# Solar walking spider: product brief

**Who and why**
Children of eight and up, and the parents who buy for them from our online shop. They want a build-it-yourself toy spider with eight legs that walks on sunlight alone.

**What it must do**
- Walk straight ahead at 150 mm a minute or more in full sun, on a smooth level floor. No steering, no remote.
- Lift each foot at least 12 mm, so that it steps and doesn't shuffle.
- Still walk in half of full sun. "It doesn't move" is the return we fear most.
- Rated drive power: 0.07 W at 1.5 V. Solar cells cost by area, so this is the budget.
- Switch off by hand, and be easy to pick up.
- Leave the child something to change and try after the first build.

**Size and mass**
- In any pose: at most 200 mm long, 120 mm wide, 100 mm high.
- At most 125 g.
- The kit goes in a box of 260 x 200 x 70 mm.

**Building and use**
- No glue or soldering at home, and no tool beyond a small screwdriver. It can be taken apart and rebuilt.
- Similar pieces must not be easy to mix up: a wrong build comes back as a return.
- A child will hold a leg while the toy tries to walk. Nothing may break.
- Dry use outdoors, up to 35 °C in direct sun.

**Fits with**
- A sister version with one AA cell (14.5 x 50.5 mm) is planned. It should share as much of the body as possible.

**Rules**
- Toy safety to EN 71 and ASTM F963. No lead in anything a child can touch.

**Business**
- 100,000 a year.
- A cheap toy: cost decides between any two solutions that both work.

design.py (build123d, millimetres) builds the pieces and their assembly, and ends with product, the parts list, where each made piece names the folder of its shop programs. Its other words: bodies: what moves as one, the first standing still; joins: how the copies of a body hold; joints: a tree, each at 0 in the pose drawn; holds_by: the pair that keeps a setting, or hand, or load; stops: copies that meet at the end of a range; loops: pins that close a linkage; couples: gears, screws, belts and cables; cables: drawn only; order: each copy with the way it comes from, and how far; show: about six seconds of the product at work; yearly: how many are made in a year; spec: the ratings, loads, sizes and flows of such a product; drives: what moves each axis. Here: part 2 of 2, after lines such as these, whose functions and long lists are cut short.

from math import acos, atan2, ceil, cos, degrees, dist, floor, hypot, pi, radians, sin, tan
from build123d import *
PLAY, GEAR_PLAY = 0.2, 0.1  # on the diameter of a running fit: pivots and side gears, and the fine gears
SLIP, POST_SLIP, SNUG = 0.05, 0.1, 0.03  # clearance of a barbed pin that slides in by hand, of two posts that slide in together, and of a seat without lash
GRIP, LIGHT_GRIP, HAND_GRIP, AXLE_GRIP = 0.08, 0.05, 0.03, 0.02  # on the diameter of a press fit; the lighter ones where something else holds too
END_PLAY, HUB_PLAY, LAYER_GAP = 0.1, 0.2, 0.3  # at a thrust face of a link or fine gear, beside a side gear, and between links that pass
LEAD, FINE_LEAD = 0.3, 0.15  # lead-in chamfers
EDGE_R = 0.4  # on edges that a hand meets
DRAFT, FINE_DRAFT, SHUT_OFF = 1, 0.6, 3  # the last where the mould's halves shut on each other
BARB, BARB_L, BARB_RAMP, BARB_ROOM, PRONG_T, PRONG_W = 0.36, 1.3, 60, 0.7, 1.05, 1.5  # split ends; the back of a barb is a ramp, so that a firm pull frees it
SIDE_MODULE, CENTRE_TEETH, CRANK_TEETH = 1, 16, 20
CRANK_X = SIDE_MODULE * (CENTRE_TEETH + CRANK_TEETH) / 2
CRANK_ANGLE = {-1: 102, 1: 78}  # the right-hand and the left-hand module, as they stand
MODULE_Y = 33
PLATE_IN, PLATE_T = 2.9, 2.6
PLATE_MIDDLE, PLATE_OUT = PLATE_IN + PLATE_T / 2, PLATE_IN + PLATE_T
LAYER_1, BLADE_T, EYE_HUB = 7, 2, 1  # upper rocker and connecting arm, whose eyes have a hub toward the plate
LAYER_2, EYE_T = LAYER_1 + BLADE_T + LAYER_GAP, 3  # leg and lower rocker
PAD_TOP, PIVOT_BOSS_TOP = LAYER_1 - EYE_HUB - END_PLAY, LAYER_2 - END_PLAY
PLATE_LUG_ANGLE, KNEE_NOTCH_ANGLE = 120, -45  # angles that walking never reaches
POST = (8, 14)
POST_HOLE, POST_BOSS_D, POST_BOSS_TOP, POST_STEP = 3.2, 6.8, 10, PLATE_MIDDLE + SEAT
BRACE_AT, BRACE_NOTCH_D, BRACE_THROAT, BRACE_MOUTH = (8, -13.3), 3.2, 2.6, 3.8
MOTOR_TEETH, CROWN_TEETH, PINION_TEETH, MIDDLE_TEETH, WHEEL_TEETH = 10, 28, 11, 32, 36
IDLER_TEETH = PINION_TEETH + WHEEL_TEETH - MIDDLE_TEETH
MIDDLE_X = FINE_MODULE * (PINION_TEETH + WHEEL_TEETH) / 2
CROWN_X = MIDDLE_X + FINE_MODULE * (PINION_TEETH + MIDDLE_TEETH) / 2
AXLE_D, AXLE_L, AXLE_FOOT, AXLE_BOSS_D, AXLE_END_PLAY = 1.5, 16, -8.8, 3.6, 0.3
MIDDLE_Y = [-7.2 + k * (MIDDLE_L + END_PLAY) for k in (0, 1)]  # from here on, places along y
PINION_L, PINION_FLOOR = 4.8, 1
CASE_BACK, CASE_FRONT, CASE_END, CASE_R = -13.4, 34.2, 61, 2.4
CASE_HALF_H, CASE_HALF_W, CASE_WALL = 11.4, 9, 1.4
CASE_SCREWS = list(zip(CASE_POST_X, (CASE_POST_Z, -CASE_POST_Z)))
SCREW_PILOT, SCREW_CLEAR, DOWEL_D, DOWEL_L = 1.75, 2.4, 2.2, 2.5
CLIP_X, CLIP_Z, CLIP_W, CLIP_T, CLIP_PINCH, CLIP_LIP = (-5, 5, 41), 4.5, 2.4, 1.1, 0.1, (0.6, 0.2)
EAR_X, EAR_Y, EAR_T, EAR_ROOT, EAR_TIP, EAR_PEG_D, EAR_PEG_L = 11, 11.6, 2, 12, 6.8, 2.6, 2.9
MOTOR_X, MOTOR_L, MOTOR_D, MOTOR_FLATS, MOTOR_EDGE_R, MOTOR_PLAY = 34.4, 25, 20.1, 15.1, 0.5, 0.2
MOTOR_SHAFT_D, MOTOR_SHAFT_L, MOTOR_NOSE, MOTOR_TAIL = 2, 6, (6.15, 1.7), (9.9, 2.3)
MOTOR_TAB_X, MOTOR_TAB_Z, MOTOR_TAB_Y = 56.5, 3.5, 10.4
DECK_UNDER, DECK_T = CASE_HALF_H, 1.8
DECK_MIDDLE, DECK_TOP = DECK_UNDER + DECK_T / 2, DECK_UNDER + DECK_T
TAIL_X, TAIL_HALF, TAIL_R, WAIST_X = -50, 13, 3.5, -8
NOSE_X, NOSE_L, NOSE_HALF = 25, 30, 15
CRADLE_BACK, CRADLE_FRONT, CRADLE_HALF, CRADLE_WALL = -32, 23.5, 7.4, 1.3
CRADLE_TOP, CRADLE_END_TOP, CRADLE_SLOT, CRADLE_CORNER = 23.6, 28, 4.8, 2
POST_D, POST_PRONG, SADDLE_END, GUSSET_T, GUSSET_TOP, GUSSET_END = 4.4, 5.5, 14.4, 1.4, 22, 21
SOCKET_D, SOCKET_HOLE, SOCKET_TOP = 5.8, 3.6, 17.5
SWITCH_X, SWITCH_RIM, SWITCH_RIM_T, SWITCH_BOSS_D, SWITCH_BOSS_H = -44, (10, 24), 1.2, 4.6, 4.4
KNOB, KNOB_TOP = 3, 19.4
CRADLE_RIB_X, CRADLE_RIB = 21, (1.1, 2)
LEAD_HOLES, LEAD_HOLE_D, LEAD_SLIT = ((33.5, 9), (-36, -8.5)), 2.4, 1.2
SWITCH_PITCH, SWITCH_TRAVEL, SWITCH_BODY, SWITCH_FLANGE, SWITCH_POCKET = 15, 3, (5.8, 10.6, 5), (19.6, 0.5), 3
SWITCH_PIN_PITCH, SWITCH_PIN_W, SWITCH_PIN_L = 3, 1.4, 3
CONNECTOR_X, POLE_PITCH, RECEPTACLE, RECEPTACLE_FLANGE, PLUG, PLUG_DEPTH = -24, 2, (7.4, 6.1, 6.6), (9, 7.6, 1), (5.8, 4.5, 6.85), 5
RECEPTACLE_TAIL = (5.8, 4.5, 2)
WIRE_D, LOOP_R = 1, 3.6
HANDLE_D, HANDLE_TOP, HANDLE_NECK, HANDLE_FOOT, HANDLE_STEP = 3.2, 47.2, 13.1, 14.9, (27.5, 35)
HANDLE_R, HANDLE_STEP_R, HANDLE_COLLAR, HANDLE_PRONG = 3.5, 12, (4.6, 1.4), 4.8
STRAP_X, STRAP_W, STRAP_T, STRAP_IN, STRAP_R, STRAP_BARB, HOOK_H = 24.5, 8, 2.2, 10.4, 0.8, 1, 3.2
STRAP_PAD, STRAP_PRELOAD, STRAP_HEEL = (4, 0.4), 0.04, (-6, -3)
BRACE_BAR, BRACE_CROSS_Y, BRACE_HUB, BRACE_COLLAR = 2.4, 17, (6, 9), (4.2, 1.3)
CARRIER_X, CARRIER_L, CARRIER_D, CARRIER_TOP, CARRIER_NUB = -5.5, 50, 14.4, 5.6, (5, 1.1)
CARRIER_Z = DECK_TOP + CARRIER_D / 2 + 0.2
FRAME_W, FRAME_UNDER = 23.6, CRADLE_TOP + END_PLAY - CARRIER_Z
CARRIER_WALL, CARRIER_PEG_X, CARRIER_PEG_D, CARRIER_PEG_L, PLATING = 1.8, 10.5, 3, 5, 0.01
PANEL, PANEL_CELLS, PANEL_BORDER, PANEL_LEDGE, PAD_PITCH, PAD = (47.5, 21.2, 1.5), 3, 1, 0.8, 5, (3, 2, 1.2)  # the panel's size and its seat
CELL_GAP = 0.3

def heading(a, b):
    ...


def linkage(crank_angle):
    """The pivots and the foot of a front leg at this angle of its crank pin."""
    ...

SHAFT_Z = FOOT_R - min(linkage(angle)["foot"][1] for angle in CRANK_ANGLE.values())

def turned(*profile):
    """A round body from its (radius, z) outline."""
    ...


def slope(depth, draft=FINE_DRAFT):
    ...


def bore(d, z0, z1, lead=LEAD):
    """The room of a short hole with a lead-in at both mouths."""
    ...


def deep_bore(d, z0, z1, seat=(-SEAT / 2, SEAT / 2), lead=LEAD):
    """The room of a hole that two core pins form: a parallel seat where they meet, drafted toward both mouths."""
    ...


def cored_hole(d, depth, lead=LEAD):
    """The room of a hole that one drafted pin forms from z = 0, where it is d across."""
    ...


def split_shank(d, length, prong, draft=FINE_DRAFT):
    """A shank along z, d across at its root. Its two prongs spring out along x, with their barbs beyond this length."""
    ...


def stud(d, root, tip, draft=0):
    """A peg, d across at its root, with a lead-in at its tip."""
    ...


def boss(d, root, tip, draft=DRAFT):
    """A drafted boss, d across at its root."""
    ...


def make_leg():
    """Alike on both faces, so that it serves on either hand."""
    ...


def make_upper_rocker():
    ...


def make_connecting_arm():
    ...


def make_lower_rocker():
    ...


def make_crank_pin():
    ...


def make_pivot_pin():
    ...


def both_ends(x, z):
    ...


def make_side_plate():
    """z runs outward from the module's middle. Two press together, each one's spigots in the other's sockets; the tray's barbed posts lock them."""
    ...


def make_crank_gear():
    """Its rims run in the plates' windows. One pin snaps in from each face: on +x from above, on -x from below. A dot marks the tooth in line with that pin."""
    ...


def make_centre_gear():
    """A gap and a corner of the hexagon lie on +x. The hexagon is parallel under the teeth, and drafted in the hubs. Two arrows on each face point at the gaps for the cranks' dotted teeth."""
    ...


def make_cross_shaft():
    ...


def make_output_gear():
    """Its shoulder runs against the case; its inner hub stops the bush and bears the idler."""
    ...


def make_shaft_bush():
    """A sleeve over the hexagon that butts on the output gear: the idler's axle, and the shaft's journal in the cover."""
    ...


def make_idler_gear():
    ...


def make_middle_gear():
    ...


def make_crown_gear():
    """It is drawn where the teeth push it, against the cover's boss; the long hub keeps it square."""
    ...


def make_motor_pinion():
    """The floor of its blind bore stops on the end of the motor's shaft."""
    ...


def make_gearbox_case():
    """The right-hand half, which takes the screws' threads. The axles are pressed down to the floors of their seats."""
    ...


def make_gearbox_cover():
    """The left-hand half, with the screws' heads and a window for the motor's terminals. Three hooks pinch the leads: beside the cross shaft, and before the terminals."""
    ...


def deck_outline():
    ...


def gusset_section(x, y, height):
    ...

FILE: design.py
def make_tray():
    """The origin is the middle of the cross shaft."""
    outer, middle, length = CRADLE_HALF + CRADLE_WALL, (CRADLE_BACK + CRADLE_FRONT) / 2, CRADLE_FRONT - CRADLE_BACK
    root, shoulder = CRADLE_HALF + CRADLE_WALL / 2, MODULE_Y - POST_BOSS_TOP
    with BuildPart() as tray:
        extrude(Plane.XY.offset(DECK_UNDER) * deck_outline(), DECK_T, dir=(0, 0, 1))
        fillet(tray.faces().sort_by(Axis.Z)[-1].edges(), EDGE_R)
        # Cradle: low side walls between two high, slotted end walls
        with BuildSketch(Plane.XY.offset(DECK_TOP)):
            with Locations((middle, 0)):
                RectangleRounded(length + 2 * CRADLE_WALL + 0.2, 2 * outer + 0.1, 0.8)
        extrude(amount=CRADLE_END_TOP - DECK_TOP, taper=FINE_DRAFT)
        with BuildSketch(Plane.XY.offset(DECK_TOP)):
            with Locations((middle, 0)):
                Rectangle(length, 2 * CRADLE_HALF)
        extrude(amount=CRADLE_END_TOP - DECK_TOP, taper=-FINE_DRAFT, mode=Mode.SUBTRACT)
        with BuildSketch(Plane.XZ):
            with Locations((middle, CRADLE_TOP)):
                Trapezoid(length + 0.6, 8, 88, rotation=180, align=(Align.CENTER, Align.MAX))
        extrude(amount=outer + 1, both=True, mode=Mode.SUBTRACT)
        with BuildSketch(Plane.YZ) as slots:
            with Locations((0, CARRIER_Z)):
                Trapezoid(CRADLE_SLOT, 10, 88, rotation=180, align=(Align.CENTER, Align.MAX))
            fillet(slots.vertices().group_by(Axis.Y)[0], 1.6)
            for way in (1, -1):
                Polygon((way * (outer + 0.5), CRADLE_END_TOP - CRADLE_CORNER), (way * (outer + 0.5), CRADLE_END_TOP + 0.5), (way * (outer - CRADLE_CORNER), CRADLE_END_TOP + 0.5), align=None)
        extrude(amount=length, both=True, mode=Mode.SUBTRACT)
        with BuildSketch(Plane.XY.offset(DECK_TOP)):
            with Locations([(CRADLE_RIB_X, way * (root - CRADLE_RIB[1] / 2)) for way in (1, -1)]):
                Rectangle(CRADLE_RIB[0] + 2 * slope(CRADLE_TOP - DECK_TOP), CRADLE_RIB[1])
        extrude(amount=CRADLE_TOP - DECK_TOP, taper=FINE_DRAFT)
        # Four posts for the side modules, each on a saddle and under a gusset
        for x, z in both_ends(*POST):
            for way in (1, -1):
                with Locations(Plane((x, 0, z), x_dir=(1, 0, 0), z_dir=(0, way, 0))):
                    add(boss(POST_D, root, shoulder, 0))
                    add(stud(POST_HOLE + BARB_ROOM - 0.2, shoulder, MODULE_Y - POST_STEP - HUB_PLAY))
                    with Locations((0, 0, shoulder)):
                        add(split_shank(POST_HOLE - POST_SLIP, POST_BOSS_TOP + POST_STEP, POST_PRONG, 0))
                with Locations((x, way * (root + SADDLE_END) / 2, z)):
                    Box(POST_D, SADDLE_END - root, z - DECK_UNDER, align=(Align.CENTER, Align.CENTER, Align.MAX))
                loft([gusset_section(x, way * root, GUSSET_TOP - z), gusset_section(x, way * GUSSET_END, POST_D / 2 - 0.4)], ruled=True)
        # Sockets for the handle, tied to the cradle
        for way in (1, -1):
            with BuildSketch(Plane.XY.offset(DECK_TOP)):
                with Locations((0, way * HANDLE_FOOT)):
                    Circle(SOCKET_D / 2)
                with Locations((0, way * (HANDLE_FOOT + root) / 2)):
                    Rectangle(SOCKET_D, HANDLE_FOOT - root)
            extrude(amount=SOCKET_TOP - DECK_TOP, taper=DRAFT)
            with Locations(Pos(0, way * HANDLE_FOOT, SOCKET_TOP) * Rot(Y=180)):
                add(cored_hole(SOCKET_HOLE, SOCKET_TOP - DECK_UNDER, FINE_LEAD), mode=Mode.SUBTRACT)
        # Pegs for the gearbox's ears
        with Locations((EAR_X, EAR_Y), (EAR_X, -EAR_Y)):
            add(stud(EAR_PEG_D, DECK_UNDER, DECK_UNDER - EAR_PEG_L))
        # Switch seat: a low rim round two screw bosses
        with BuildSketch(Plane.XY.offset(DECK_TOP)):
            with Locations((SWITCH_X, 0)):
                RectangleRounded(*SWITCH_RIM, TAIL_R - 1)
            offset(amount=-SWITCH_RIM_T, mode=Mode.SUBTRACT)
        extrude(amount=SWITCH_RIM_T)
        with Locations((SWITCH_X, SWITCH_PITCH / 2), (SWITCH_X, -SWITCH_PITCH / 2)):
            add(boss(SWITCH_BOSS_D, DECK_TOP, DECK_TOP + SWITCH_BOSS_H))
            add(deep_bore(SCREW_PILOT, DECK_UNDER, DECK_TOP + SWITCH_BOSS_H, (DECK_MIDDLE, DECK_TOP)), mode=Mode.SUBTRACT)
        # Openings: knob, connector, strap hooks, and two lead holes, the front one with a slit
        with BuildSketch(Plane.XY.offset(DECK_UNDER)):
            with Locations((SWITCH_X, 0)):
                RectangleRounded(KNOB + 0.8, KNOB + SWITCH_TRAVEL + 0.8, 0.5)
            with Locations((CONNECTOR_X, 0)):
                Rectangle(RECEPTACLE[0] + PLAY, RECEPTACLE[1] + PLAY)
            for way in (1, -1):
                with Locations((STRAP_X, way * (STRAP_IN + (STRAP_T - STRAP_BARB) / 2))):
                    Rectangle(STRAP_W + 0.3, STRAP_T + STRAP_BARB + 0.2)
            with Locations(LEAD_HOLES):
                Circle(LEAD_HOLE_D / 2)
            with Locations(Pos(*LEAD_HOLES[0]) * Rot(Z=75)):
                Rectangle(NOSE_HALF, LEAD_SLIT, align=(Align.MIN, Align.CENTER))
        extrude(amount=DECK_T, mode=Mode.SUBTRACT)
        # A peg and a screw hole for the panel carrier
        with Locations((CARRIER_X + CARRIER_PEG_X, 0)):
            add(stud(CARRIER_PEG_D + LIGHT_GRIP, DECK_TOP, DECK_TOP + CARRIER_PEG_L, FINE_DRAFT))
        with Locations((CARRIER_X - CARRIER_PEG_X, 0)):
            add(bore(SCREW_CLEAR, DECK_UNDER, DECK_TOP, FINE_LEAD), mode=Mode.SUBTRACT)
    return tray.part


def make_handle():
    """Lies in the xy plane, its shoulders on y = 0."""
    low, high, top = (z - SOCKET_TOP for z in (*HANDLE_STEP, HANDLE_TOP))
    with BuildPart() as handle:
        with BuildLine() as path:
            side = [(HANDLE_FOOT, 0), (HANDLE_FOOT, low), (HANDLE_NECK, high), (HANDLE_NECK, top)]
            FilletPolyline(*side, *[(-x, y) for x, y in reversed(side)], radius=[HANDLE_STEP_R] * 2 + [HANDLE_R] * 2 + [HANDLE_STEP_R] * 2)
        with BuildSketch(Plane.XZ):
            with Locations((HANDLE_FOOT, 0)):
                Circle(HANDLE_D / 2)
        sweep(path=path.line)
        for x in (HANDLE_FOOT, -HANDLE_FOOT):
            with Locations(Plane((x, 0, 0), x_dir=(1, 0, 0), z_dir=(0, -1, 0))):
                add(split_shank(SOCKET_HOLE - SLIP, SOCKET_TOP - DECK_UNDER, HANDLE_PRONG))
                add(stud(HANDLE_COLLAR[0], 0, -HANDLE_COLLAR[1]))
    return handle.part


def strap_section(thin):
    out, inner, bed, top, catch = STRAP_IN + STRAP_T - thin, STRAP_IN + thin, -CASE_HALF_H - STRAP_PAD[1] - thin, DECK_TOP + HOOK_H - thin, DECK_TOP + thin
    heel, (low, high) = CASE_HALF_W + SLIP + thin, STRAP_HEEL
    side = [(out, bed - STRAP_T + 2 * thin), (out, catch), (out + STRAP_BARB, catch), (out + STRAP_BARB, DECK_TOP + 0.6), (out - 0.3, top), (inner, top),
            (inner, high - thin), (heel, high - 1 - thin), (heel, low + 0.5 + thin), (inner, low + thin),
            (inner, bed), (STRAP_PAD[0], bed), (STRAP_PAD[0] / 2, bed + STRAP_PAD[1] + STRAP_PRELOAD)]
    with BuildSketch() as section:
        Polygon(*side, *[(-x, y) for x, y in reversed(side)], align=None)
        fillet(section.vertices().group_by(Axis.Y)[1].filter_by(lambda corner: abs(corner.X) > STRAP_PAD[0] + 1), STRAP_R + thin)
        fillet(section.vertices().group_by(Axis.Y)[0], STRAP_R + STRAP_T - thin)
    return section.sketch


def make_gearbox_strap():
    """A U under the gearbox, whose hooks snap up through the deck; its bed presses with a pad. The origin lies level with the cross shaft."""
    # Each leg bends over a heel on the gearbox's side: 6 N a millimetre, so a pinch of 5 N frees its 0.9 mm catch.
    with BuildPart() as strap:
        loft([strap_section(0), Plane.XY.offset(STRAP_W / 2) * strap_section(slope(STRAP_W / 2))], ruled=True)
        mirror(about=Plane.XY)
    return strap.part


def make_brace():
    """Two triangles, point to point, that tie the side modules together. Four collared rods spring outward into the inner plates' notches."""
    x, (collar_d, collar_l) = BRACE_AT[0] + (BRACE_NOTCH_D - BRACE_BAR) / 2, BRACE_COLLAR
    near, far = MODULE_Y - PLATE_OUT - HUB_PLAY, MODULE_Y - PLATE_IN + HUB_PLAY
    with BuildPart() as rod:
        add(boss(BRACE_BAR, BRACE_CROSS_Y, far, 0))
        add(stud(collar_d, near, near - collar_l))
        add(stud(collar_d, far, far + collar_l))
    with BuildPart() as brace:
        with BuildSketch():
            for way in (1, -1):
                SlotCenterToCenter(2 * hypot(x, BRACE_CROSS_Y), BRACE_BAR, rotation=heading((0, 0), (way * x, BRACE_CROSS_Y)))
                with Locations((0, way * BRACE_CROSS_Y)):
                    RectangleRounded(2 * x + BRACE_BAR + 0.6, BRACE_BAR + 0.4, 0.6)
            RectangleRounded(*BRACE_HUB, 1)
        extrude(amount=BRACE_BAR / 2 + 0.1, both=True)
        with Locations([Plane((rod_x, 0, 0), z_dir=(0, way, 0)) for rod_x in (x, -x) for way in (1, -1)]):
            add(rod.part)
    return brace.part


def carrier_sockets():
    return [Pos(x, 0, DECK_TOP - CARRIER_Z) for x in (CARRIER_PEG_X, -CARRIER_PEG_X)]


def round_bottomed(d, x0, x1, top=FRAME_UNDER):
    """A body along x from this height down, whose bottom is d round about the x axis; drafted toward it."""
    with BuildPart() as body:
        with BuildSketch(Plane.YZ):
            with BuildLine():
                side = d / 2 + slope(top, DRAFT)
                ThreePointArc((-d / 2, 0), (0, -d / 2), (d / 2, 0))
                Polyline((d / 2, 0), (side, top), (-side, top), (-d / 2, 0))
            make_face()
        extrude(amount=CARRIER_L, both=True)
        with BuildSketch(Plane.XY.offset(top)):
            with Locations(((x0 + x1) / 2, 0)):
                Rectangle(x1 - x0, 2 * d)
        extrude(amount=-top - d, taper=DRAFT, mode=Mode.INTERSECT)
    return body.part


def make_panel_carrier():
    """A silvered trough along x that lies in the cradle and frames the solar panel."""
    end, room, ledge = CARRIER_L / 2, PANEL[0] / 2 - PANEL_LEDGE, CARRIER_TOP - PANEL[2]
    socket, flat = CONNECTOR_X - CARRIER_X, DECK_TOP + RECEPTACLE_FLANGE[2] - CARRIER_Z
    with BuildPart() as carrier:
        add(round_bottomed(CARRIER_D, -end, end))
        add(round_bottomed(CARRIER_NUB[0], -end - CARRIER_NUB[1], 0))
        with BuildSketch(Plane.XY.offset(FRAME_UNDER)):
            Rectangle(CARRIER_L, FRAME_W)
        extrude(amount=CARRIER_TOP - FRAME_UNDER, taper=DRAFT)
        fillet(carrier.faces().sort_by(Axis.Z)[-1].edges(), EDGE_R)
        add(round_bottomed(CARRIER_D - 2 * CARRIER_WALL, -room, room, CARRIER_TOP), mode=Mode.SUBTRACT)
        # Bosses for the tray's peg and the screw
        for place, hole in zip(carrier_sockets(), (CARRIER_PEG_D + 2 * PLATING, SCREW_PILOT + 0.05)):
            with Locations(place):
                add(boss(SOCKET_D, 0, CARRIER_PEG_L))
                add(cored_hole(hole, CARRIER_PEG_L), mode=Mode.SUBTRACT)
        with Locations((0, 0, ledge)):
            Box(PANEL[0] + 0.3, PANEL[1] + 0.3, PANEL[2], align=(Align.CENTER, Align.CENTER, Align.MIN), mode=Mode.SUBTRACT)
        # The receptacle's tail is pressed into a collar, up to a flat that then holds its flange down on the deck
        with Locations((socket, 0, flat)):
            Box(RECEPTACLE_TAIL[0] + 2 * CARRIER_WALL, RECEPTACLE_TAIL[1] + CARRIER_WALL, RECEPTACLE_TAIL[2], align=(Align.CENTER, Align.CENTER, Align.MIN))
            Box(RECEPTACLE_FLANGE[0] + 2 * PLAY, CARRIER_D, CARRIER_D, align=(Align.CENTER, Align.CENTER, Align.MAX), mode=Mode.SUBTRACT)
            Box(*[size - HAND_GRIP + 2 * PLATING for size in RECEPTACLE_TAIL[:2]], CARRIER_D, mode=Mode.SUBTRACT)
    return carrier.part


def make_solar_panel():
    """Three strip cells in series, lengthwise so that the handle shades all alike, inside the border of a thin board with two solder pads underneath."""
    length, width = (size - 2 * PANEL_BORDER for size in PANEL[:2])
    with BuildPart() as panel:
        Box(*PANEL, align=(Align.CENTER, Align.CENTER, Align.MIN))
        with BuildSketch(Plane.XY.offset(PANEL[2])):
            Rectangle(length + 2 * CELL_GAP, width + 2 * CELL_GAP)
            with GridLocations(0, (width + CELL_GAP) / PANEL_CELLS, 1, PANEL_CELLS):
                Rectangle(length, (width + CELL_GAP) / PANEL_CELLS - CELL_GAP, mode=Mode.SUBTRACT)
        extrude(amount=-CELL_GAP / 2, mode=Mode.SUBTRACT)
        with GridLocations(0, PAD_PITCH, 1, 2):
            Box(*PAD, align=(Align.CENTER, Align.CENTER, Align.MAX))
    return panel.part


def make_receptacle():
    """Its flange and its tail, into which the leads' crimped contacts click, lie under z = 0; its mouth, with a slot for the plug's key, points up."""
    with BuildPart() as receptacle:
        Box(*RECEPTACLE, align=(Align.CENTER, Align.CENTER, Align.MIN))
        chamfer(receptacle.faces().sort_by(Axis.Z)[-1].edges(), LEAD)
        Box(*RECEPTACLE_FLANGE, align=(Align.CENTER, Align.CENTER, Align.MAX))
        with Locations((0, 0, -RECEPTACLE_FLANGE[2])):
            Box(*RECEPTACLE_TAIL, align=(Align.CENTER, Align.CENTER, Align.MAX))
        chamfer(receptacle.faces().sort_by(Axis.Z)[0].edges(), LEAD)
        with BuildSketch(Plane.XY.offset(RECEPTACLE[2])):
            Rectangle(PLUG[0] - LIGHT_GRIP, PLUG[1] - LIGHT_GRIP)
            Rectangle(POLE_PITCH + 0.2, RECEPTACLE[1], align=(Align.CENTER, Align.MIN))
        extrude(amount=-PLUG_DEPTH, mode=Mode.SUBTRACT)
    return receptacle.part


def make_plug():
    with BuildPart() as plug:
        Box(*PLUG, align=(Align.CENTER, Align.CENTER, Align.MIN))
        chamfer(plug.faces().sort_by(Axis.Z)[0].edges(), LEAD)
        with Locations((0, 0, 1)):
            Box(POLE_PITCH, RECEPTACLE[1] / 2, PLUG[2] - 1, align=(Align.CENTER, Align.MIN, Align.MIN))
    return plug.part


def make_motor():
    """The shaft points along +z from the front face; the flats lie on y."""
    with BuildPart() as motor:
        with BuildSketch():
            Circle(MOTOR_D / 2)
            Rectangle(MOTOR_D, MOTOR_FLATS, mode=Mode.INTERSECT)
        extrude(amount=-MOTOR_L)
        fillet(motor.edges().filter_by(Plane.XY), MOTOR_EDGE_R)
        add(stud(MOTOR_NOSE[0], 0, MOTOR_NOSE[1]))
        add(stud(MOTOR_TAIL[0], -MOTOR_L, -MOTOR_L - MOTOR_TAIL[1]))
        with Locations([(z, MOTOR_FLATS / 2, MOTOR_X - MOTOR_TAB_X) for z in (MOTOR_TAB_Z, -MOTOR_TAB_Z)]):
            Box(0.4, MOTOR_TAB_Y - MOTOR_FLATS / 2, 2, align=(Align.CENTER, Align.MIN, Align.CENTER))
        Hole(MOTOR_SHAFT_D / 2 + 0.03)
    return motor.part


def make_motor_shaft():
    with BuildPart() as shaft:
        add(stud(MOTOR_SHAFT_D, -MOTOR_L - MOTOR_TAIL[1], MOTOR_SHAFT_L))
    return shaft.part


def make_switch():
    """A slide switch with two screw ears; its top face is z = 0."""
    with BuildPart() as switch:
        Box(*SWITCH_BODY, align=(Align.CENTER, Align.CENTER, Align.MAX))
        Box(SWITCH_BODY[0], *SWITCH_FLANGE, align=(Align.CENTER, Align.CENTER, Align.MAX))
        with GridLocations(0, SWITCH_PITCH, 1, 2):
            Hole(SCREW_CLEAR / 2)
        with Locations((0, 0, -SWITCH_BODY[2])):
            with GridLocations(0, SWITCH_PIN_PITCH, 1, 3):
                Box(SWITCH_PIN_W, 0.4, SWITCH_PIN_L, align=(Align.CENTER, Align.CENTER, Align.MAX))
        Box(KNOB + 0.1, KNOB + SWITCH_TRAVEL, SWITCH_POCKET, align=(Align.CENTER, Align.CENTER, Align.MAX), mode=Mode.SUBTRACT)
        with Locations((0, 0, -1)):
            Box(KNOB + 1.3, KNOB + SWITCH_TRAVEL, SWITCH_POCKET - 1, align=(Align.CENTER, Align.CENTER, Align.MAX), mode=Mode.SUBTRACT)
    return switch.part


def make_switch_knob():
    with BuildPart() as knob:
        Box(KNOB, KNOB, KNOB_TOP - DECK_UNDER + SWITCH_POCKET, align=(Align.CENTER, Align.CENTER, Align.MIN))
        chamfer(knob.faces().sort_by(Axis.Z)[-1].edges(), LEAD)
        Box(KNOB + 1.2, KNOB, SWITCH_POCKET - 1.05, align=(Align.CENTER, Align.CENTER, Align.MIN))
    return knob.part


def make_axle():
    with BuildPart() as axle:
        Cylinder(AXLE_D / 2, AXLE_L, align=(Align.CENTER, Align.CENTER, Align.MIN))
        chamfer(axle.edges().filter_by(GeomType.CIRCLE), FINE_LEAD)
    return axle.part


def tapping_screw(length):
    with BuildPart() as screw:
        add(turned((0, -length), (0.2, -length), (1.1, 1.76 - length), (1.1, 0), (2.1, 0), (2.1, 1.05), (1.4, 1.8), (0, 1.8)))
        with Locations((0, 0, 1.8)):
            for angle in (0, 90):
                Box(2.2, 0.5, 2, rotation=(0, 0, angle), mode=Mode.SUBTRACT)
    return screw.part


def make_case_screw():
    return tapping_screw(16)


def make_tray_screw():
    return tapping_screw(6.5)


def spot(x, y, z):
    """A point of the product, from its height above the cross shaft."""
    return [x, y, SHAFT_Z + z]


def across(x, y, z, angle=0, facing=1):
    """A place whose z points across the robot, and whose x is raised by this angle."""
    return Plane(spot(x, y, z), x_dir=(cos(radians(angle)), 0, sin(radians(angle))), z_dir=(0, facing, 0)).location


def meshed(angle, teeth, mate_teeth, way=0):
    """Where a tooth stands of the gear that lies this way (in degrees from +x), if one of this gear stands at that angle."""
    return way + 180 + 180 / mate_teeth - (angle - way) * teeth / mate_teeth


class LegPlace:
    """One of the eight legs: its side of the robot, the face of the module that it hangs on, and its end."""

    def __init__(self, number, side, face, end):
        self.number, self.side, self.face, self.end = number, side, face, end
        self.name = f"{'left' if side > 0 else 'right'} {'front' if end > 0 else 'rear'} {'outer' if face == side else 'inner'}"
        self.crank = (side + 1) + (end + 1) // 2 + 1
        self.plate = (side + 1) + (face + 1) // 2 + 1
        angle = CRANK_ANGLE[side] + (180 if face == end else 0)
        self.pivots = linkage(angle if end > 0 else 180 - angle)

    def at(self, pivot, layer=LAYER_2):
        x, z = self.pivots[pivot]
        return spot(self.end * x, self.side * MODULE_Y + self.face * layer, z)

    def angle(self, a, b):
        return heading(self.pivots[a], self.pivots[b])

    def swing(self, link, base=("upper", "lower")):
        """How far a link rocks on its base, each way from where it stands, in one turn of the crank."""
        between = lambda pivots: heading(*(pivots[p] for p in link)) - heading(*(pivots[p] for p in base))
        turns = [self.end * (between(linkage(angle)) - between(self.pivots)) for angle in range(360)]
        return [floor(min(turns)), ceil(max(turns))]

    def link(self, a, b, layer, facing=None):
        x_dir = Vector(self.at(b)) - Vector(self.at(a))
        return Plane(self.at(a, layer), x_dir=x_dir, z_dir=(0, facing or self.face, 0)).location

    def pin(self, pivot, layer, grip_normal):
        return Plane(self.at(pivot, layer), x_dir=(0, self.face, 0), z_dir=grip_normal).location

    def copy(self, piece):
        return f"{piece}-{self.number}"

    def turn(self, pivot, angle):
        """The turn about a keyhole that brings its notches over the lugs."""
        return {"at": self.at(pivot), "axis": [0, -self.end, 0], "angle": (angle + 180) % 360 - 180}


SIDES = (-1, 1)
LEGS = [LegPlace(k + 1, *where) for k, where in enumerate((side, face, end) for side in SIDES for face in SIDES for end in SIDES)]
SHAFT_ANGLE = -CRANK_ANGLE[-1] * CRANK_TEETH / CENTRE_TEETH
CENTRE_ANGLE = {-1: SHAFT_ANGLE, 1: SHAFT_ANGLE - 60}  # the left module sits one flat of the hexagon further on
SLOW_ANGLE = meshed(SHAFT_ANGLE, WHEEL_TEETH, PINION_TEETH)
IDLER_ANGLE = meshed(SLOW_ANGLE, MIDDLE_TEETH, IDLER_TEETH, 180)
FAST_ANGLE = meshed(IDLER_ANGLE, WHEEL_TEETH, PINION_TEETH)
CROWN_ANGLE = meshed(FAST_ANGLE, MIDDLE_TEETH, PINION_TEETH)
ROTOR_ANGLE = 180 / MOTOR_TEETH - 90 + CROWN_ANGLE * CROWN_TEETH / MOTOR_TEETH
PINION_X = MOTOR_X - MOTOR_SHAFT_L - PINION_FLOOR + PINION_L
PANEL_Z = CARRIER_Z + CARRIER_TOP - PANEL[2]
PLUG_Z = DECK_TOP - RECEPTACLE[2] + PLUG_DEPTH
TRAY_SCREWS = [(SWITCH_X, side * SWITCH_PITCH / 2, DECK_UNDER - SWITCH_FLANGE[1]) for side in SIDES] + [(CARRIER_X - CARRIER_PEG_X, 0, DECK_UNDER)]
SWITCH_PIN_Z = DECK_UNDER - SWITCH_BODY[2] - SWITCH_PIN_L + 1

if __name__ == "__main__":
    side_plate, crank_gear, centre_gear = make_side_plate(), make_crank_gear(), make_centre_gear()
    leg, upper_rocker, connecting_arm, lower_rocker = make_leg(), make_upper_rocker(), make_connecting_arm(), make_lower_rocker()
    crank_pin, pivot_pin, axle, middle_gear = make_crank_pin(), make_pivot_pin(), make_axle(), make_middle_gear()
    case_screw, tray_screw = make_case_screw(), make_tray_screw()
    motor_place = Plane(spot(MOTOR_X, 0, 0), x_dir=(0, 0, 1), z_dir=(-1, 0, 0)).location
    assembly = Compound(children=[
        Pos(spot(0, 0, 0)) * make_tray(),  # Tray-1
        Plane(spot(0, 0, SOCKET_TOP), x_dir=(0, 1, 0), z_dir=(1, 0, 0)).location * make_handle(),  # Handle-1
        Pos(spot(CARRIER_X, 0, CARRIER_Z)) * make_panel_carrier(),  # Panel carrier-1
        Pos(spot(CARRIER_X, 0, PANEL_Z)) * make_solar_panel(),  # Solar panel-1
        Pos(spot(CONNECTOR_X, 0, DECK_TOP)) * Rot(X=180) * make_receptacle(),  # Receptacle-1
        Pos(spot(CONNECTOR_X, 0, PLUG_Z)) * Rot(X=180) * make_plug(),  # Plug-1
        Pos(spot(SWITCH_X, 0, DECK_UNDER)) * make_switch(),  # Switch-1
        Pos(spot(SWITCH_X, SWITCH_TRAVEL / 2, DECK_UNDER - SWITCH_POCKET)) * make_switch_knob(),  # Switch knob-1
        *[Pos(spot(*at)) * Rot(X=180) * tray_screw for at in TRAY_SCREWS],  # Tray screw
        across(0, 0, 0, facing=-1) * make_gearbox_case(),  # Gearbox case-1
        across(0, 0, 0) * make_gearbox_cover(),  # Gearbox cover-1
        *[across(x, CASE_HALF_W, z) * case_screw for x, z in CASE_SCREWS],  # Case screw
        motor_place * make_motor(),  # Motor-1
        motor_place * make_motor_shaft(),  # Motor shaft-1
        Pos(spot(PINION_X, 0, 0)) * Rot(X=ROTOR_ANGLE) * Rot(Y=-90) * make_motor_pinion(),  # Motor pinion-1
        *[across(x, AXLE_FOOT, 0) * axle for x in (MIDDLE_X, CROWN_X)],  # Axle
        across(CROWN_X, 0, 0, CROWN_ANGLE) * make_crown_gear(),  # Crown gear-1
        *[across(MIDDLE_X, y, 0, angle) * middle_gear for y, angle in zip(MIDDLE_Y, (SLOW_ANGLE, FAST_ANGLE))],  # Middle gear
        across(0, 0, 0, IDLER_ANGLE) * make_idler_gear(),  # Idler gear-1
        across(0, 0, 0, SHAFT_ANGLE) * make_output_gear(),  # Output gear-1
        across(0, 0, 0, SHAFT_ANGLE) * make_shaft_bush(),  # Shaft bush-1
        across(0, 0, 0, SHAFT_ANGLE) * make_cross_shaft(),  # Cross shaft-1
        Plane(spot(STRAP_X, 0, 0), x_dir=(0, 1, 0), z_dir=(1, 0, 0)).location * make_gearbox_strap(),  # Gearbox strap-1
        Pos(spot(0, 0, BRACE_AT[1])) * make_brace(),  # Brace-1
        *[across(0, side * MODULE_Y, 0, 90 + 90 * face, face) * side_plate for side in SIDES for face in SIDES],  # Side plate
        *[across(0, side * MODULE_Y, 0, CENTRE_ANGLE[side], side) * centre_gear for side in SIDES],  # Centre gear
        *[across(end * CRANK_X, side * MODULE_Y, 0, CRANK_ANGLE[side], -end) * crank_gear for side in SIDES for end in SIDES],  # Crank gear
        *[one.link("upper", "hip", LAYER_1) * upper_rocker for one in LEGS],  # Upper rocker
        *[one.link("pin", "knee", LAYER_1) * connecting_arm for one in LEGS],  # Connecting arm
        *[one.link("lower", "elbow", LAYER_2 + EYE_T / 2) * lower_rocker for one in LEGS],  # Lower rocker
        *[one.link("hip", "knee", LAYER_2 + EYE_T / 2, -one.end) * leg for one in LEGS],  # Leg
        *[one.pin("pin", PAD_TOP, (0, 0, 1)) * crank_pin for one in LEGS],  # Crank pin
        *[one.pin("lower", PIVOT_BOSS_TOP, (1, 0, 0)) * pivot_pin for one in LEGS],  # Pivot pin
    ])

PURPLE, PALE, SMOKE = "#6e64b4 plastic", "clear #a59cdc plastic", "clear #9c9ca2 plastic"
MOTOR = "DC motor, 130 frame, precious-metal brushes, knurled shaft, solar winding 30 ohm, 1.5 V 45 mA 0.23 mN m"
SWITCH = "slide switch SS-12F15 G8 with detent, 50 V 0.5 A"
ACROSS, UP, DOWN, AHEAD, BACK = [0, -1, 0], [0, 0, 1], [0, 0, -1], [1, 0, 0], [-1, 0, 0]
SIDE_WAY = CASE_HALF_W + WIRE_D / 2
CRANKS = {k + 1: (f"{'left' if side > 0 else 'right'} {'front' if end > 0 else 'rear'} crank", side, end) for k, (side, end) in enumerate((s, e) for s in SIDES for e in SIDES)}


def made(name, material, finish):
    return {name: {"folder": name.lower().replace(" ", "_"), "material": material, "finish": finish}}


def hinge(name, on, moves, at, axis=ACROSS):
    return {"name": name, "type": "hinge", "on": on, "moves": moves, "at": at, "axis": axis}


def leg_joints(one):
    # The crank limits the rockers, which have no stops. The ranges are those of the short stride (26 mm; 39 in the other eye)
    n, upper, lower, thigh = one.name, ("upper", "hip"), ("lower", "elbow"), ("hip", "knee")
    return [hinge(f"{n} crank pin", CRANKS[one.crank][0], f"{n} arm", one.at("pin")),
            hinge(f"{n} lower pivot", "body", f"{n} lower rocker", one.at("lower")) | {"range": one.swing(lower)},
            hinge(f"{n} upper pivot", "body", f"{n} upper rocker", one.at("upper")) | {"range": one.swing(upper)},
            hinge(f"{n} hip", f"{n} upper rocker", f"{n} leg", one.at("hip")) | {"range": one.swing(thigh, upper)}]


def leg_steps(one):
    """The links are keyed to each other: pushed together at the notches' angle, then turned."""
    out, thigh = [0, one.face, 0], one.angle("hip", "knee")
    back = [0, -one.face, 0]
    return {"group": one.name, "steps": [
        {"put": [one.copy("Leg")]},
        {"put": [one.copy("Upper rocker")], "turn": one.turn("hip", thigh + 180 - one.angle("hip", "upper")), "from": back, "travel": 10},
        {"put": [one.copy("Connecting arm")], "turn": one.turn("knee", thigh + KNEE_NOTCH_ANGLE - one.angle("knee", "pin")), "from": back, "travel": 10},
        {"put": [one.copy("Lower rocker")], "turn": one.turn("elbow", one.angle("elbow", "pin") - one.angle("elbow", "lower")), "from": out, "travel": 10}]}


def module_steps(side):
    """Three gears between two plates, then four legs, each keyed to its peg and fixed with two pins."""
    k, legs = (side + 1) // 2, [one for one in LEGS if one.side == side]
    steps = [{"put": [f"Side plate-{2 * k + 1}"]},
             {"put": [f"Crank gear-{2 * k + 1}", f"Crank gear-{2 * k + 2}"], "from": [0, 1, 0], "travel": 20},
             {"put": [f"Centre gear-{k + 1}"], "from": [0, 1, 0], "travel": 20},
             {"put": [f"Side plate-{2 * k + 2}"], "from": [0, 1, 0], "travel": 20}]
    for one in legs:
        out = [0, one.face, 0]
        steps += [{"put": [f"@{one.name}"], "turn": one.turn("upper", PLATE_LUG_ANGLE - one.angle("upper", "hip")), "from": out, "travel": 20},
                  {"put": [one.copy("Pivot pin"), one.copy("Crank pin")], "from": out, "travel": 20}]
    return {"group": f"module {k + 1}", "steps": steps}


def lead(colour, *points):
    return {"d": WIRE_D, "finish": f"{colour} plastic", "through": [["body", spot(*at), way] for at, way in points]}


def panel_lead(colour, pole):
    """It lies in a loop in the carrier, which lets the receptacle be wired outside it."""
    x, y, z, tail = CARRIER_X + PAD[0] / 2, pole * PAD_PITCH / 2, PANEL_Z - PAD[2] / 2, DECK_TOP + RECEPTACLE_FLANGE[2] + RECEPTACLE_TAIL[2]
    contact, bend = CONNECTOR_X + pole * POLE_PITCH / 2, LOOP_R + (1.5 - pole) * WIRE_D
    return lead(colour, ((x, y, z), AHEAD), ((x + LOOP_R, y, z - LOOP_R), DOWN), ((x, y, z - 2 * LOOP_R), BACK),
                ((contact + bend, pole * WIRE_D, tail + bend), BACK), ((contact, 0, tail), DOWN))


def along_gearbox(above):
    """The motor's leads lie under the cover's hooks and run between the gearbox and its strap."""
    return [((x, SIDE_WAY, CLIP_Z + above * WIRE_D / 2), AHEAD) for x in (CASE_BACK + 3, MIDDLE_X, CLIP_X[-1] + CLIP_W)]


product = {
    "name": "Solar powered eight-legged spider kit",
    "yearly": 100000,
    "pieces": {
        **{k: v for name in ("Tray", "Handle", "Side plate", "Centre gear", "Pivot pin", "Gearbox strap", "Brace") for k, v in made(name, "ABS", PURPLE).items()},
        **{k: v for name in ("Leg", "Lower rocker") for k, v in made(name, "ABS", SMOKE).items()},
        **{k: v for name in ("Upper rocker", "Connecting arm") for k, v in made(name, "acetal (POM)", "#9c9ca2 plastic").items()},  # acetal runs lighter on the ABS
        **made("Crank gear", "acetal (POM)", PURPLE),
        **made("Crank pin", "ABS", "white plastic"),  # tells it from the pivot pin
        **made("Gearbox case", "ABS", PALE), **made("Gearbox cover", "ABS", PALE),
        **made("Panel carrier", "ABS", "chrome"),
        **made("Motor pinion", "PA6", "white plastic"), **made("Crown gear", "acetal (POM)", "#7cc832 plastic"), **made("Middle gear", "PA6", "white plastic"),
        **made("Idler gear", "acetal (POM)", "white plastic"), **made("Output gear", "acetal (POM)", "white plastic"), **made("Shaft bush", "PA6", "white plastic"),
        **made("Cross shaft", "mild steel S235", "nickel"),  # free of lead, as a child handles it
        "Axle": {"bought": "ISO2338 1.5x16"},
        "Case screw": {"bought": "TAPPING 2.2x16"},
        "Tray screw": {"bought": "TAPPING 2.2x6.5"},
        "Motor": {"bought": MOTOR, "material": "steel", "finish": "zinc steel", "grams": 15},
        "Motor shaft": {"bought": MOTOR, "material": "steel", "finish": "steel", "grams": 0.9},
        "Solar panel": {"bought": "solar panel 47.5 x 21.2, 3 mono cells, 1.5 V 90 mA", "material": "silicon in epoxy", "finish": "#0c0e16 plastic", "grams": 2.8},
        "Receptacle": {"bought": "2-pole panel receptacle, 2 mm pitch, 2 A", "material": "PA6", "finish": "white plastic", "grams": 0.25},
        "Plug": {"bought": "2-pole keyed plug JST PHR-2, 2 A", "material": "PA6", "finish": "white plastic", "grams": 0.15},
        "Switch": {"bought": SWITCH, "material": "steel", "finish": "blackened steel", "grams": 0.9},
        "Switch knob": {"bought": SWITCH, "material": "acetal (POM)", "finish": "#3c3478 plastic", "grams": 0.15},
    },
    "bodies": {
        "body": ["Tray-1"],
        "knob": ["Switch knob-1"],
        "rotor": ["Motor shaft-1", "Motor pinion-1"],
        "crown gear": ["Crown gear-1"],
        "middle gear": ["Middle gear-1"],
        "idler gear": ["Idler gear-1"],
        "second middle gear": ["Middle gear-2"],
        "cross shaft": ["Cross shaft-1", "Output gear-1", "Shaft bush-1", "Centre gear-1", "Centre gear-2"],
        **{name: [f"Crank gear-{k}", *[one.copy("Crank pin") for one in LEGS if one.crank == k]] for k, (name, _, _) in CRANKS.items()},
        **{f"{one.name} {body}": [one.copy(piece)] for one in LEGS
           for body, piece in (("arm", "Connecting arm"), ("lower rocker", "Lower rocker"), ("upper rocker", "Upper rocker"), ("leg", "Leg"))},
    },

    "joins": [
        ["Handle-1", "Tray-1", "snap"], ["Gearbox strap-1", "Tray-1", "snap"], ["Solar panel-1", "Panel carrier-1", "glue"],
        ["Plug-1", "Receptacle-1", "press"],  # it holds by its contacts and two detent bumps
        ["Side plate-1", "Side plate-2", "press"], ["Side plate-4", "Side plate-3", "press"],
        ["Side plate-1", "Tray-1", "snap"], ["Side plate-4", "Tray-1", "snap"],  # a post's barbs spring through both plates of a module, and catch in the outer one
        ["Brace-1", "Side plate-2", "snap"], ["Brace-1", "Side plate-3", "snap"],
        ["Receptacle-1", "Panel carrier-1", "press"], ["Axle-1", "Gearbox case-1", "press"], ["Axle-2", "Gearbox case-1", "press"],
        ["Motor pinion-1", "Motor shaft-1", "press"], ["Output gear-1", "Cross shaft-1", "press"], ["Shaft bush-1", "Cross shaft-1", "press"],
        *[[one.copy("Crank pin"), f"Crank gear-{one.crank}", "snap"] for one in LEGS],
        *[[one.copy("Pivot pin"), f"Side plate-{one.plate}", "snap"] for one in LEGS],
    ],
    "joints": [
        hinge("walk", "body", "cross shaft", spot(0, 0, 0)),
        hinge("middle gear", "body", "middle gear", spot(MIDDLE_X, 0, 0)),
        hinge("idler gear", "body", "idler gear", spot(0, 0, 0)),
        hinge("second middle gear", "body", "second middle gear", spot(MIDDLE_X, 0, 0)),
        hinge("crown gear", "body", "crown gear", spot(CROWN_X, 0, 0)),
        hinge("rotor", "body", "rotor", spot(MOTOR_X, 0, 0), [1, 0, 0]),
        *[hinge(name, "body", name, spot(end * CRANK_X, side * MODULE_Y, 0)) for name, side, end in CRANKS.values()],
        *[joint for one in LEGS for joint in leg_joints(one)],
        {"name": "switch", "type": "slide", "on": "body", "moves": "knob", "at": spot(SWITCH_X, SWITCH_TRAVEL / 2, DECK_UNDER), "axis": ACROSS,
         "range": [0, SWITCH_TRAVEL], "holds_by": ["Switch knob-1", "Switch-1"]},
    ],
    "stops": [{"joint": "switch", "at": at, "between": ["Switch knob-1", "Switch-1"]} for at in (0, SWITCH_TRAVEL)],
    "loops": [{"between": [f"{one.name} arm", f"{one.name} {body}"], "at": one.at(pivot), "axis": ACROSS}
              for one in LEGS for body, pivot in (("lower rocker", "elbow"), ("leg", "knee"))],
    "couples": [
        {"follows": "middle gear", "drive": "walk", "ratio": -WHEEL_TEETH / PINION_TEETH, "between": ["Middle gear-1", "Output gear-1"]},
        {"follows": "idler gear", "drive": "middle gear", "ratio": -MIDDLE_TEETH / IDLER_TEETH, "between": ["Idler gear-1", "Middle gear-1"]},
        {"follows": "second middle gear", "drive": "idler gear", "ratio": -WHEEL_TEETH / PINION_TEETH, "between": ["Middle gear-2", "Idler gear-1"]},
        {"follows": "crown gear", "drive": "second middle gear", "ratio": -MIDDLE_TEETH / PINION_TEETH, "between": ["Crown gear-1", "Middle gear-2"]},
        {"follows": "rotor", "drive": "crown gear", "ratio": CROWN_TEETH / MOTOR_TEETH, "between": ["Motor pinion-1", "Crown gear-1"]},
        *[{"follows": name, "drive": "walk", "ratio": -CENTRE_TEETH / CRANK_TEETH, "between": [f"Crank gear-{k}", f"Centre gear-{(side + 3) // 2}"]} for k, (name, side, _) in CRANKS.items()],
    ],
    # The motor gives 8.4 mN m an ampere less 0.15 mN m of friction. The ratings are those of the greased gearbox: at 45 mA, and stalled on the panel at 57 mA.
    # Side gears and leg pivots run dry. It walks from about 45% of full sun; in full sun the cross shaft makes up to 6 r/min: 10 steps a minute.
    "drives": [{"joint": "walk", "by": ["Motor-1", "Motor shaft-1"], "rated": 0.025, "peak": 0.037, "speed": 36}],
    # One rail: the solar panel, 1.5 V and 90 mA in full sun (cells of 2.8 cm2 at 35 mA/cm2: 99 mA shorted, 92 under the handle's shadow).
    # Panel plus - plug - red lead - slide switch, the only stop - red lead - motor - black lead - plug - panel minus. No driver, brake or sensor.
    # Plus on the motor's upper tab turns it anticlockwise, seen on the pinion's end, and the toy walks nose first.
    "cables": [
        panel_lead("red", -1), panel_lead("black", 1),
        lead("red", ((CONNECTOR_X - POLE_PITCH / 2, 0, PLUG_Z - PLUG[2]), DOWN), ((CONNECTOR_X - 7, -2, -1), BACK),
             ((SWITCH_X + SWITCH_PIN_W / 2, -SWITCH_PIN_PITCH, SWITCH_PIN_Z), BACK)),
        lead("red", ((SWITCH_X + SWITCH_PIN_W / 2, 0, SWITCH_PIN_Z), AHEAD), ((CONNECTOR_X, SIDE_WAY, SWITCH_PIN_Z + 1), AHEAD), *along_gearbox(1),
             ((MOTOR_TAB_X - 1, SIDE_WAY, MOTOR_TAB_Z), AHEAD)),
        lead("black", ((CONNECTOR_X + POLE_PITCH / 2, 0, PLUG_Z - PLUG[2]), DOWN), ((CONNECTOR_X + 3, 5, -1), [0, 1, 0]), *along_gearbox(-1),
             ((MOTOR_TAB_X - 1, SIDE_WAY, -MOTOR_TAB_Z), AHEAD)),
    ],
    "order": [
        {"group": "motor", "steps": [{"put": ["Motor-1", "Motor shaft-1"]}, {"put": ["Motor pinion-1"], "from": [-1, 0, 0], "travel": 12}]},
        # The output gear is pressed to a depth gauge on the shaft's end; the centre gears' open hexagons take 1.5 mm of error.
        {"group": "shaft", "steps": [{"put": ["Cross shaft-1"]}, {"put": ["Output gear-1"], "from": ACROSS, "travel": 45}, {"put": ["Shaft bush-1"], "from": [0, 1, 0], "travel": 50}]},
        # Before the cover goes on, all teeth, both axles and the cross shaft's journals get 0.2 g of light PAO grease for plastics (NLGI 1); none on the motor.
        # On the bench, the finished gearbox gets its loom: leads soldered to motor and switch, crimped in the plug, and laid under the hooks.
        {"group": "gearbox", "steps": [
            {"put": ["Gearbox case-1"]},
            *[{"put": copies, "from": [0, 1, 0], "travel": travel} for copies, travel in (
                (["Axle-1", "Axle-2"], 20), (["@shaft"], 50), (["Middle gear-1"], 50), (["Idler gear-1"], 50), (["Middle gear-2"], 50),
                (["@motor"], 20), (["Crown gear-1"], 20), (["Gearbox cover-1"], 45), (["Case screw-1", "Case screw-2"], 20))]]},
        *[leg_steps(one) for one in LEGS],
        *[module_steps(side) for side in SIDES],
        # The panel's leads are drawn through the carrier's collar, and their contacts click into the receptacle.
        {"group": "solar module", "steps": [{"put": ["Panel carrier-1"]}, {"put": ["Solar panel-1"], "from": UP, "travel": 15}, {"put": ["Receptacle-1"], "from": DOWN, "travel": 10}]},
        {"put": ["Tray-1"]},
        {"put": ["@solar module"], "from": UP, "travel": 25},
        {"put": ["Tray screw-3"], "from": DOWN, "travel": 12},
        {"put": ["@gearbox", "Switch-1", "Switch knob-1", "Plug-1"], "from": DOWN, "travel": 20},  # all three hang on one loom
        {"put": ["Gearbox strap-1"], "from": DOWN, "travel": 35},
        {"put": ["Tray screw-1", "Tray screw-2"], "from": DOWN, "travel": 12},
        {"put": ["Handle-1"], "from": UP, "travel": 25},
        {"put": ["@module 1"], "from": [0, -1, 0], "travel": 35},
        {"put": ["@module 2"], "from": [0, 1, 0], "travel": 35},
        {"put": ["Brace-1"], "from": DOWN, "travel": 12},
    ],
    "show": [{"move": {"switch": SWITCH_TRAVEL}, "seconds": 0.4}, {"move": {"walk": -450}, "seconds": 12.5, "steady": True}, {"move": {"switch": 0}, "seconds": 0.4}],
    "spec": {"grams": 120, "size": [None, 110, None], "volts": 1.5, "watts": 0.07},
}
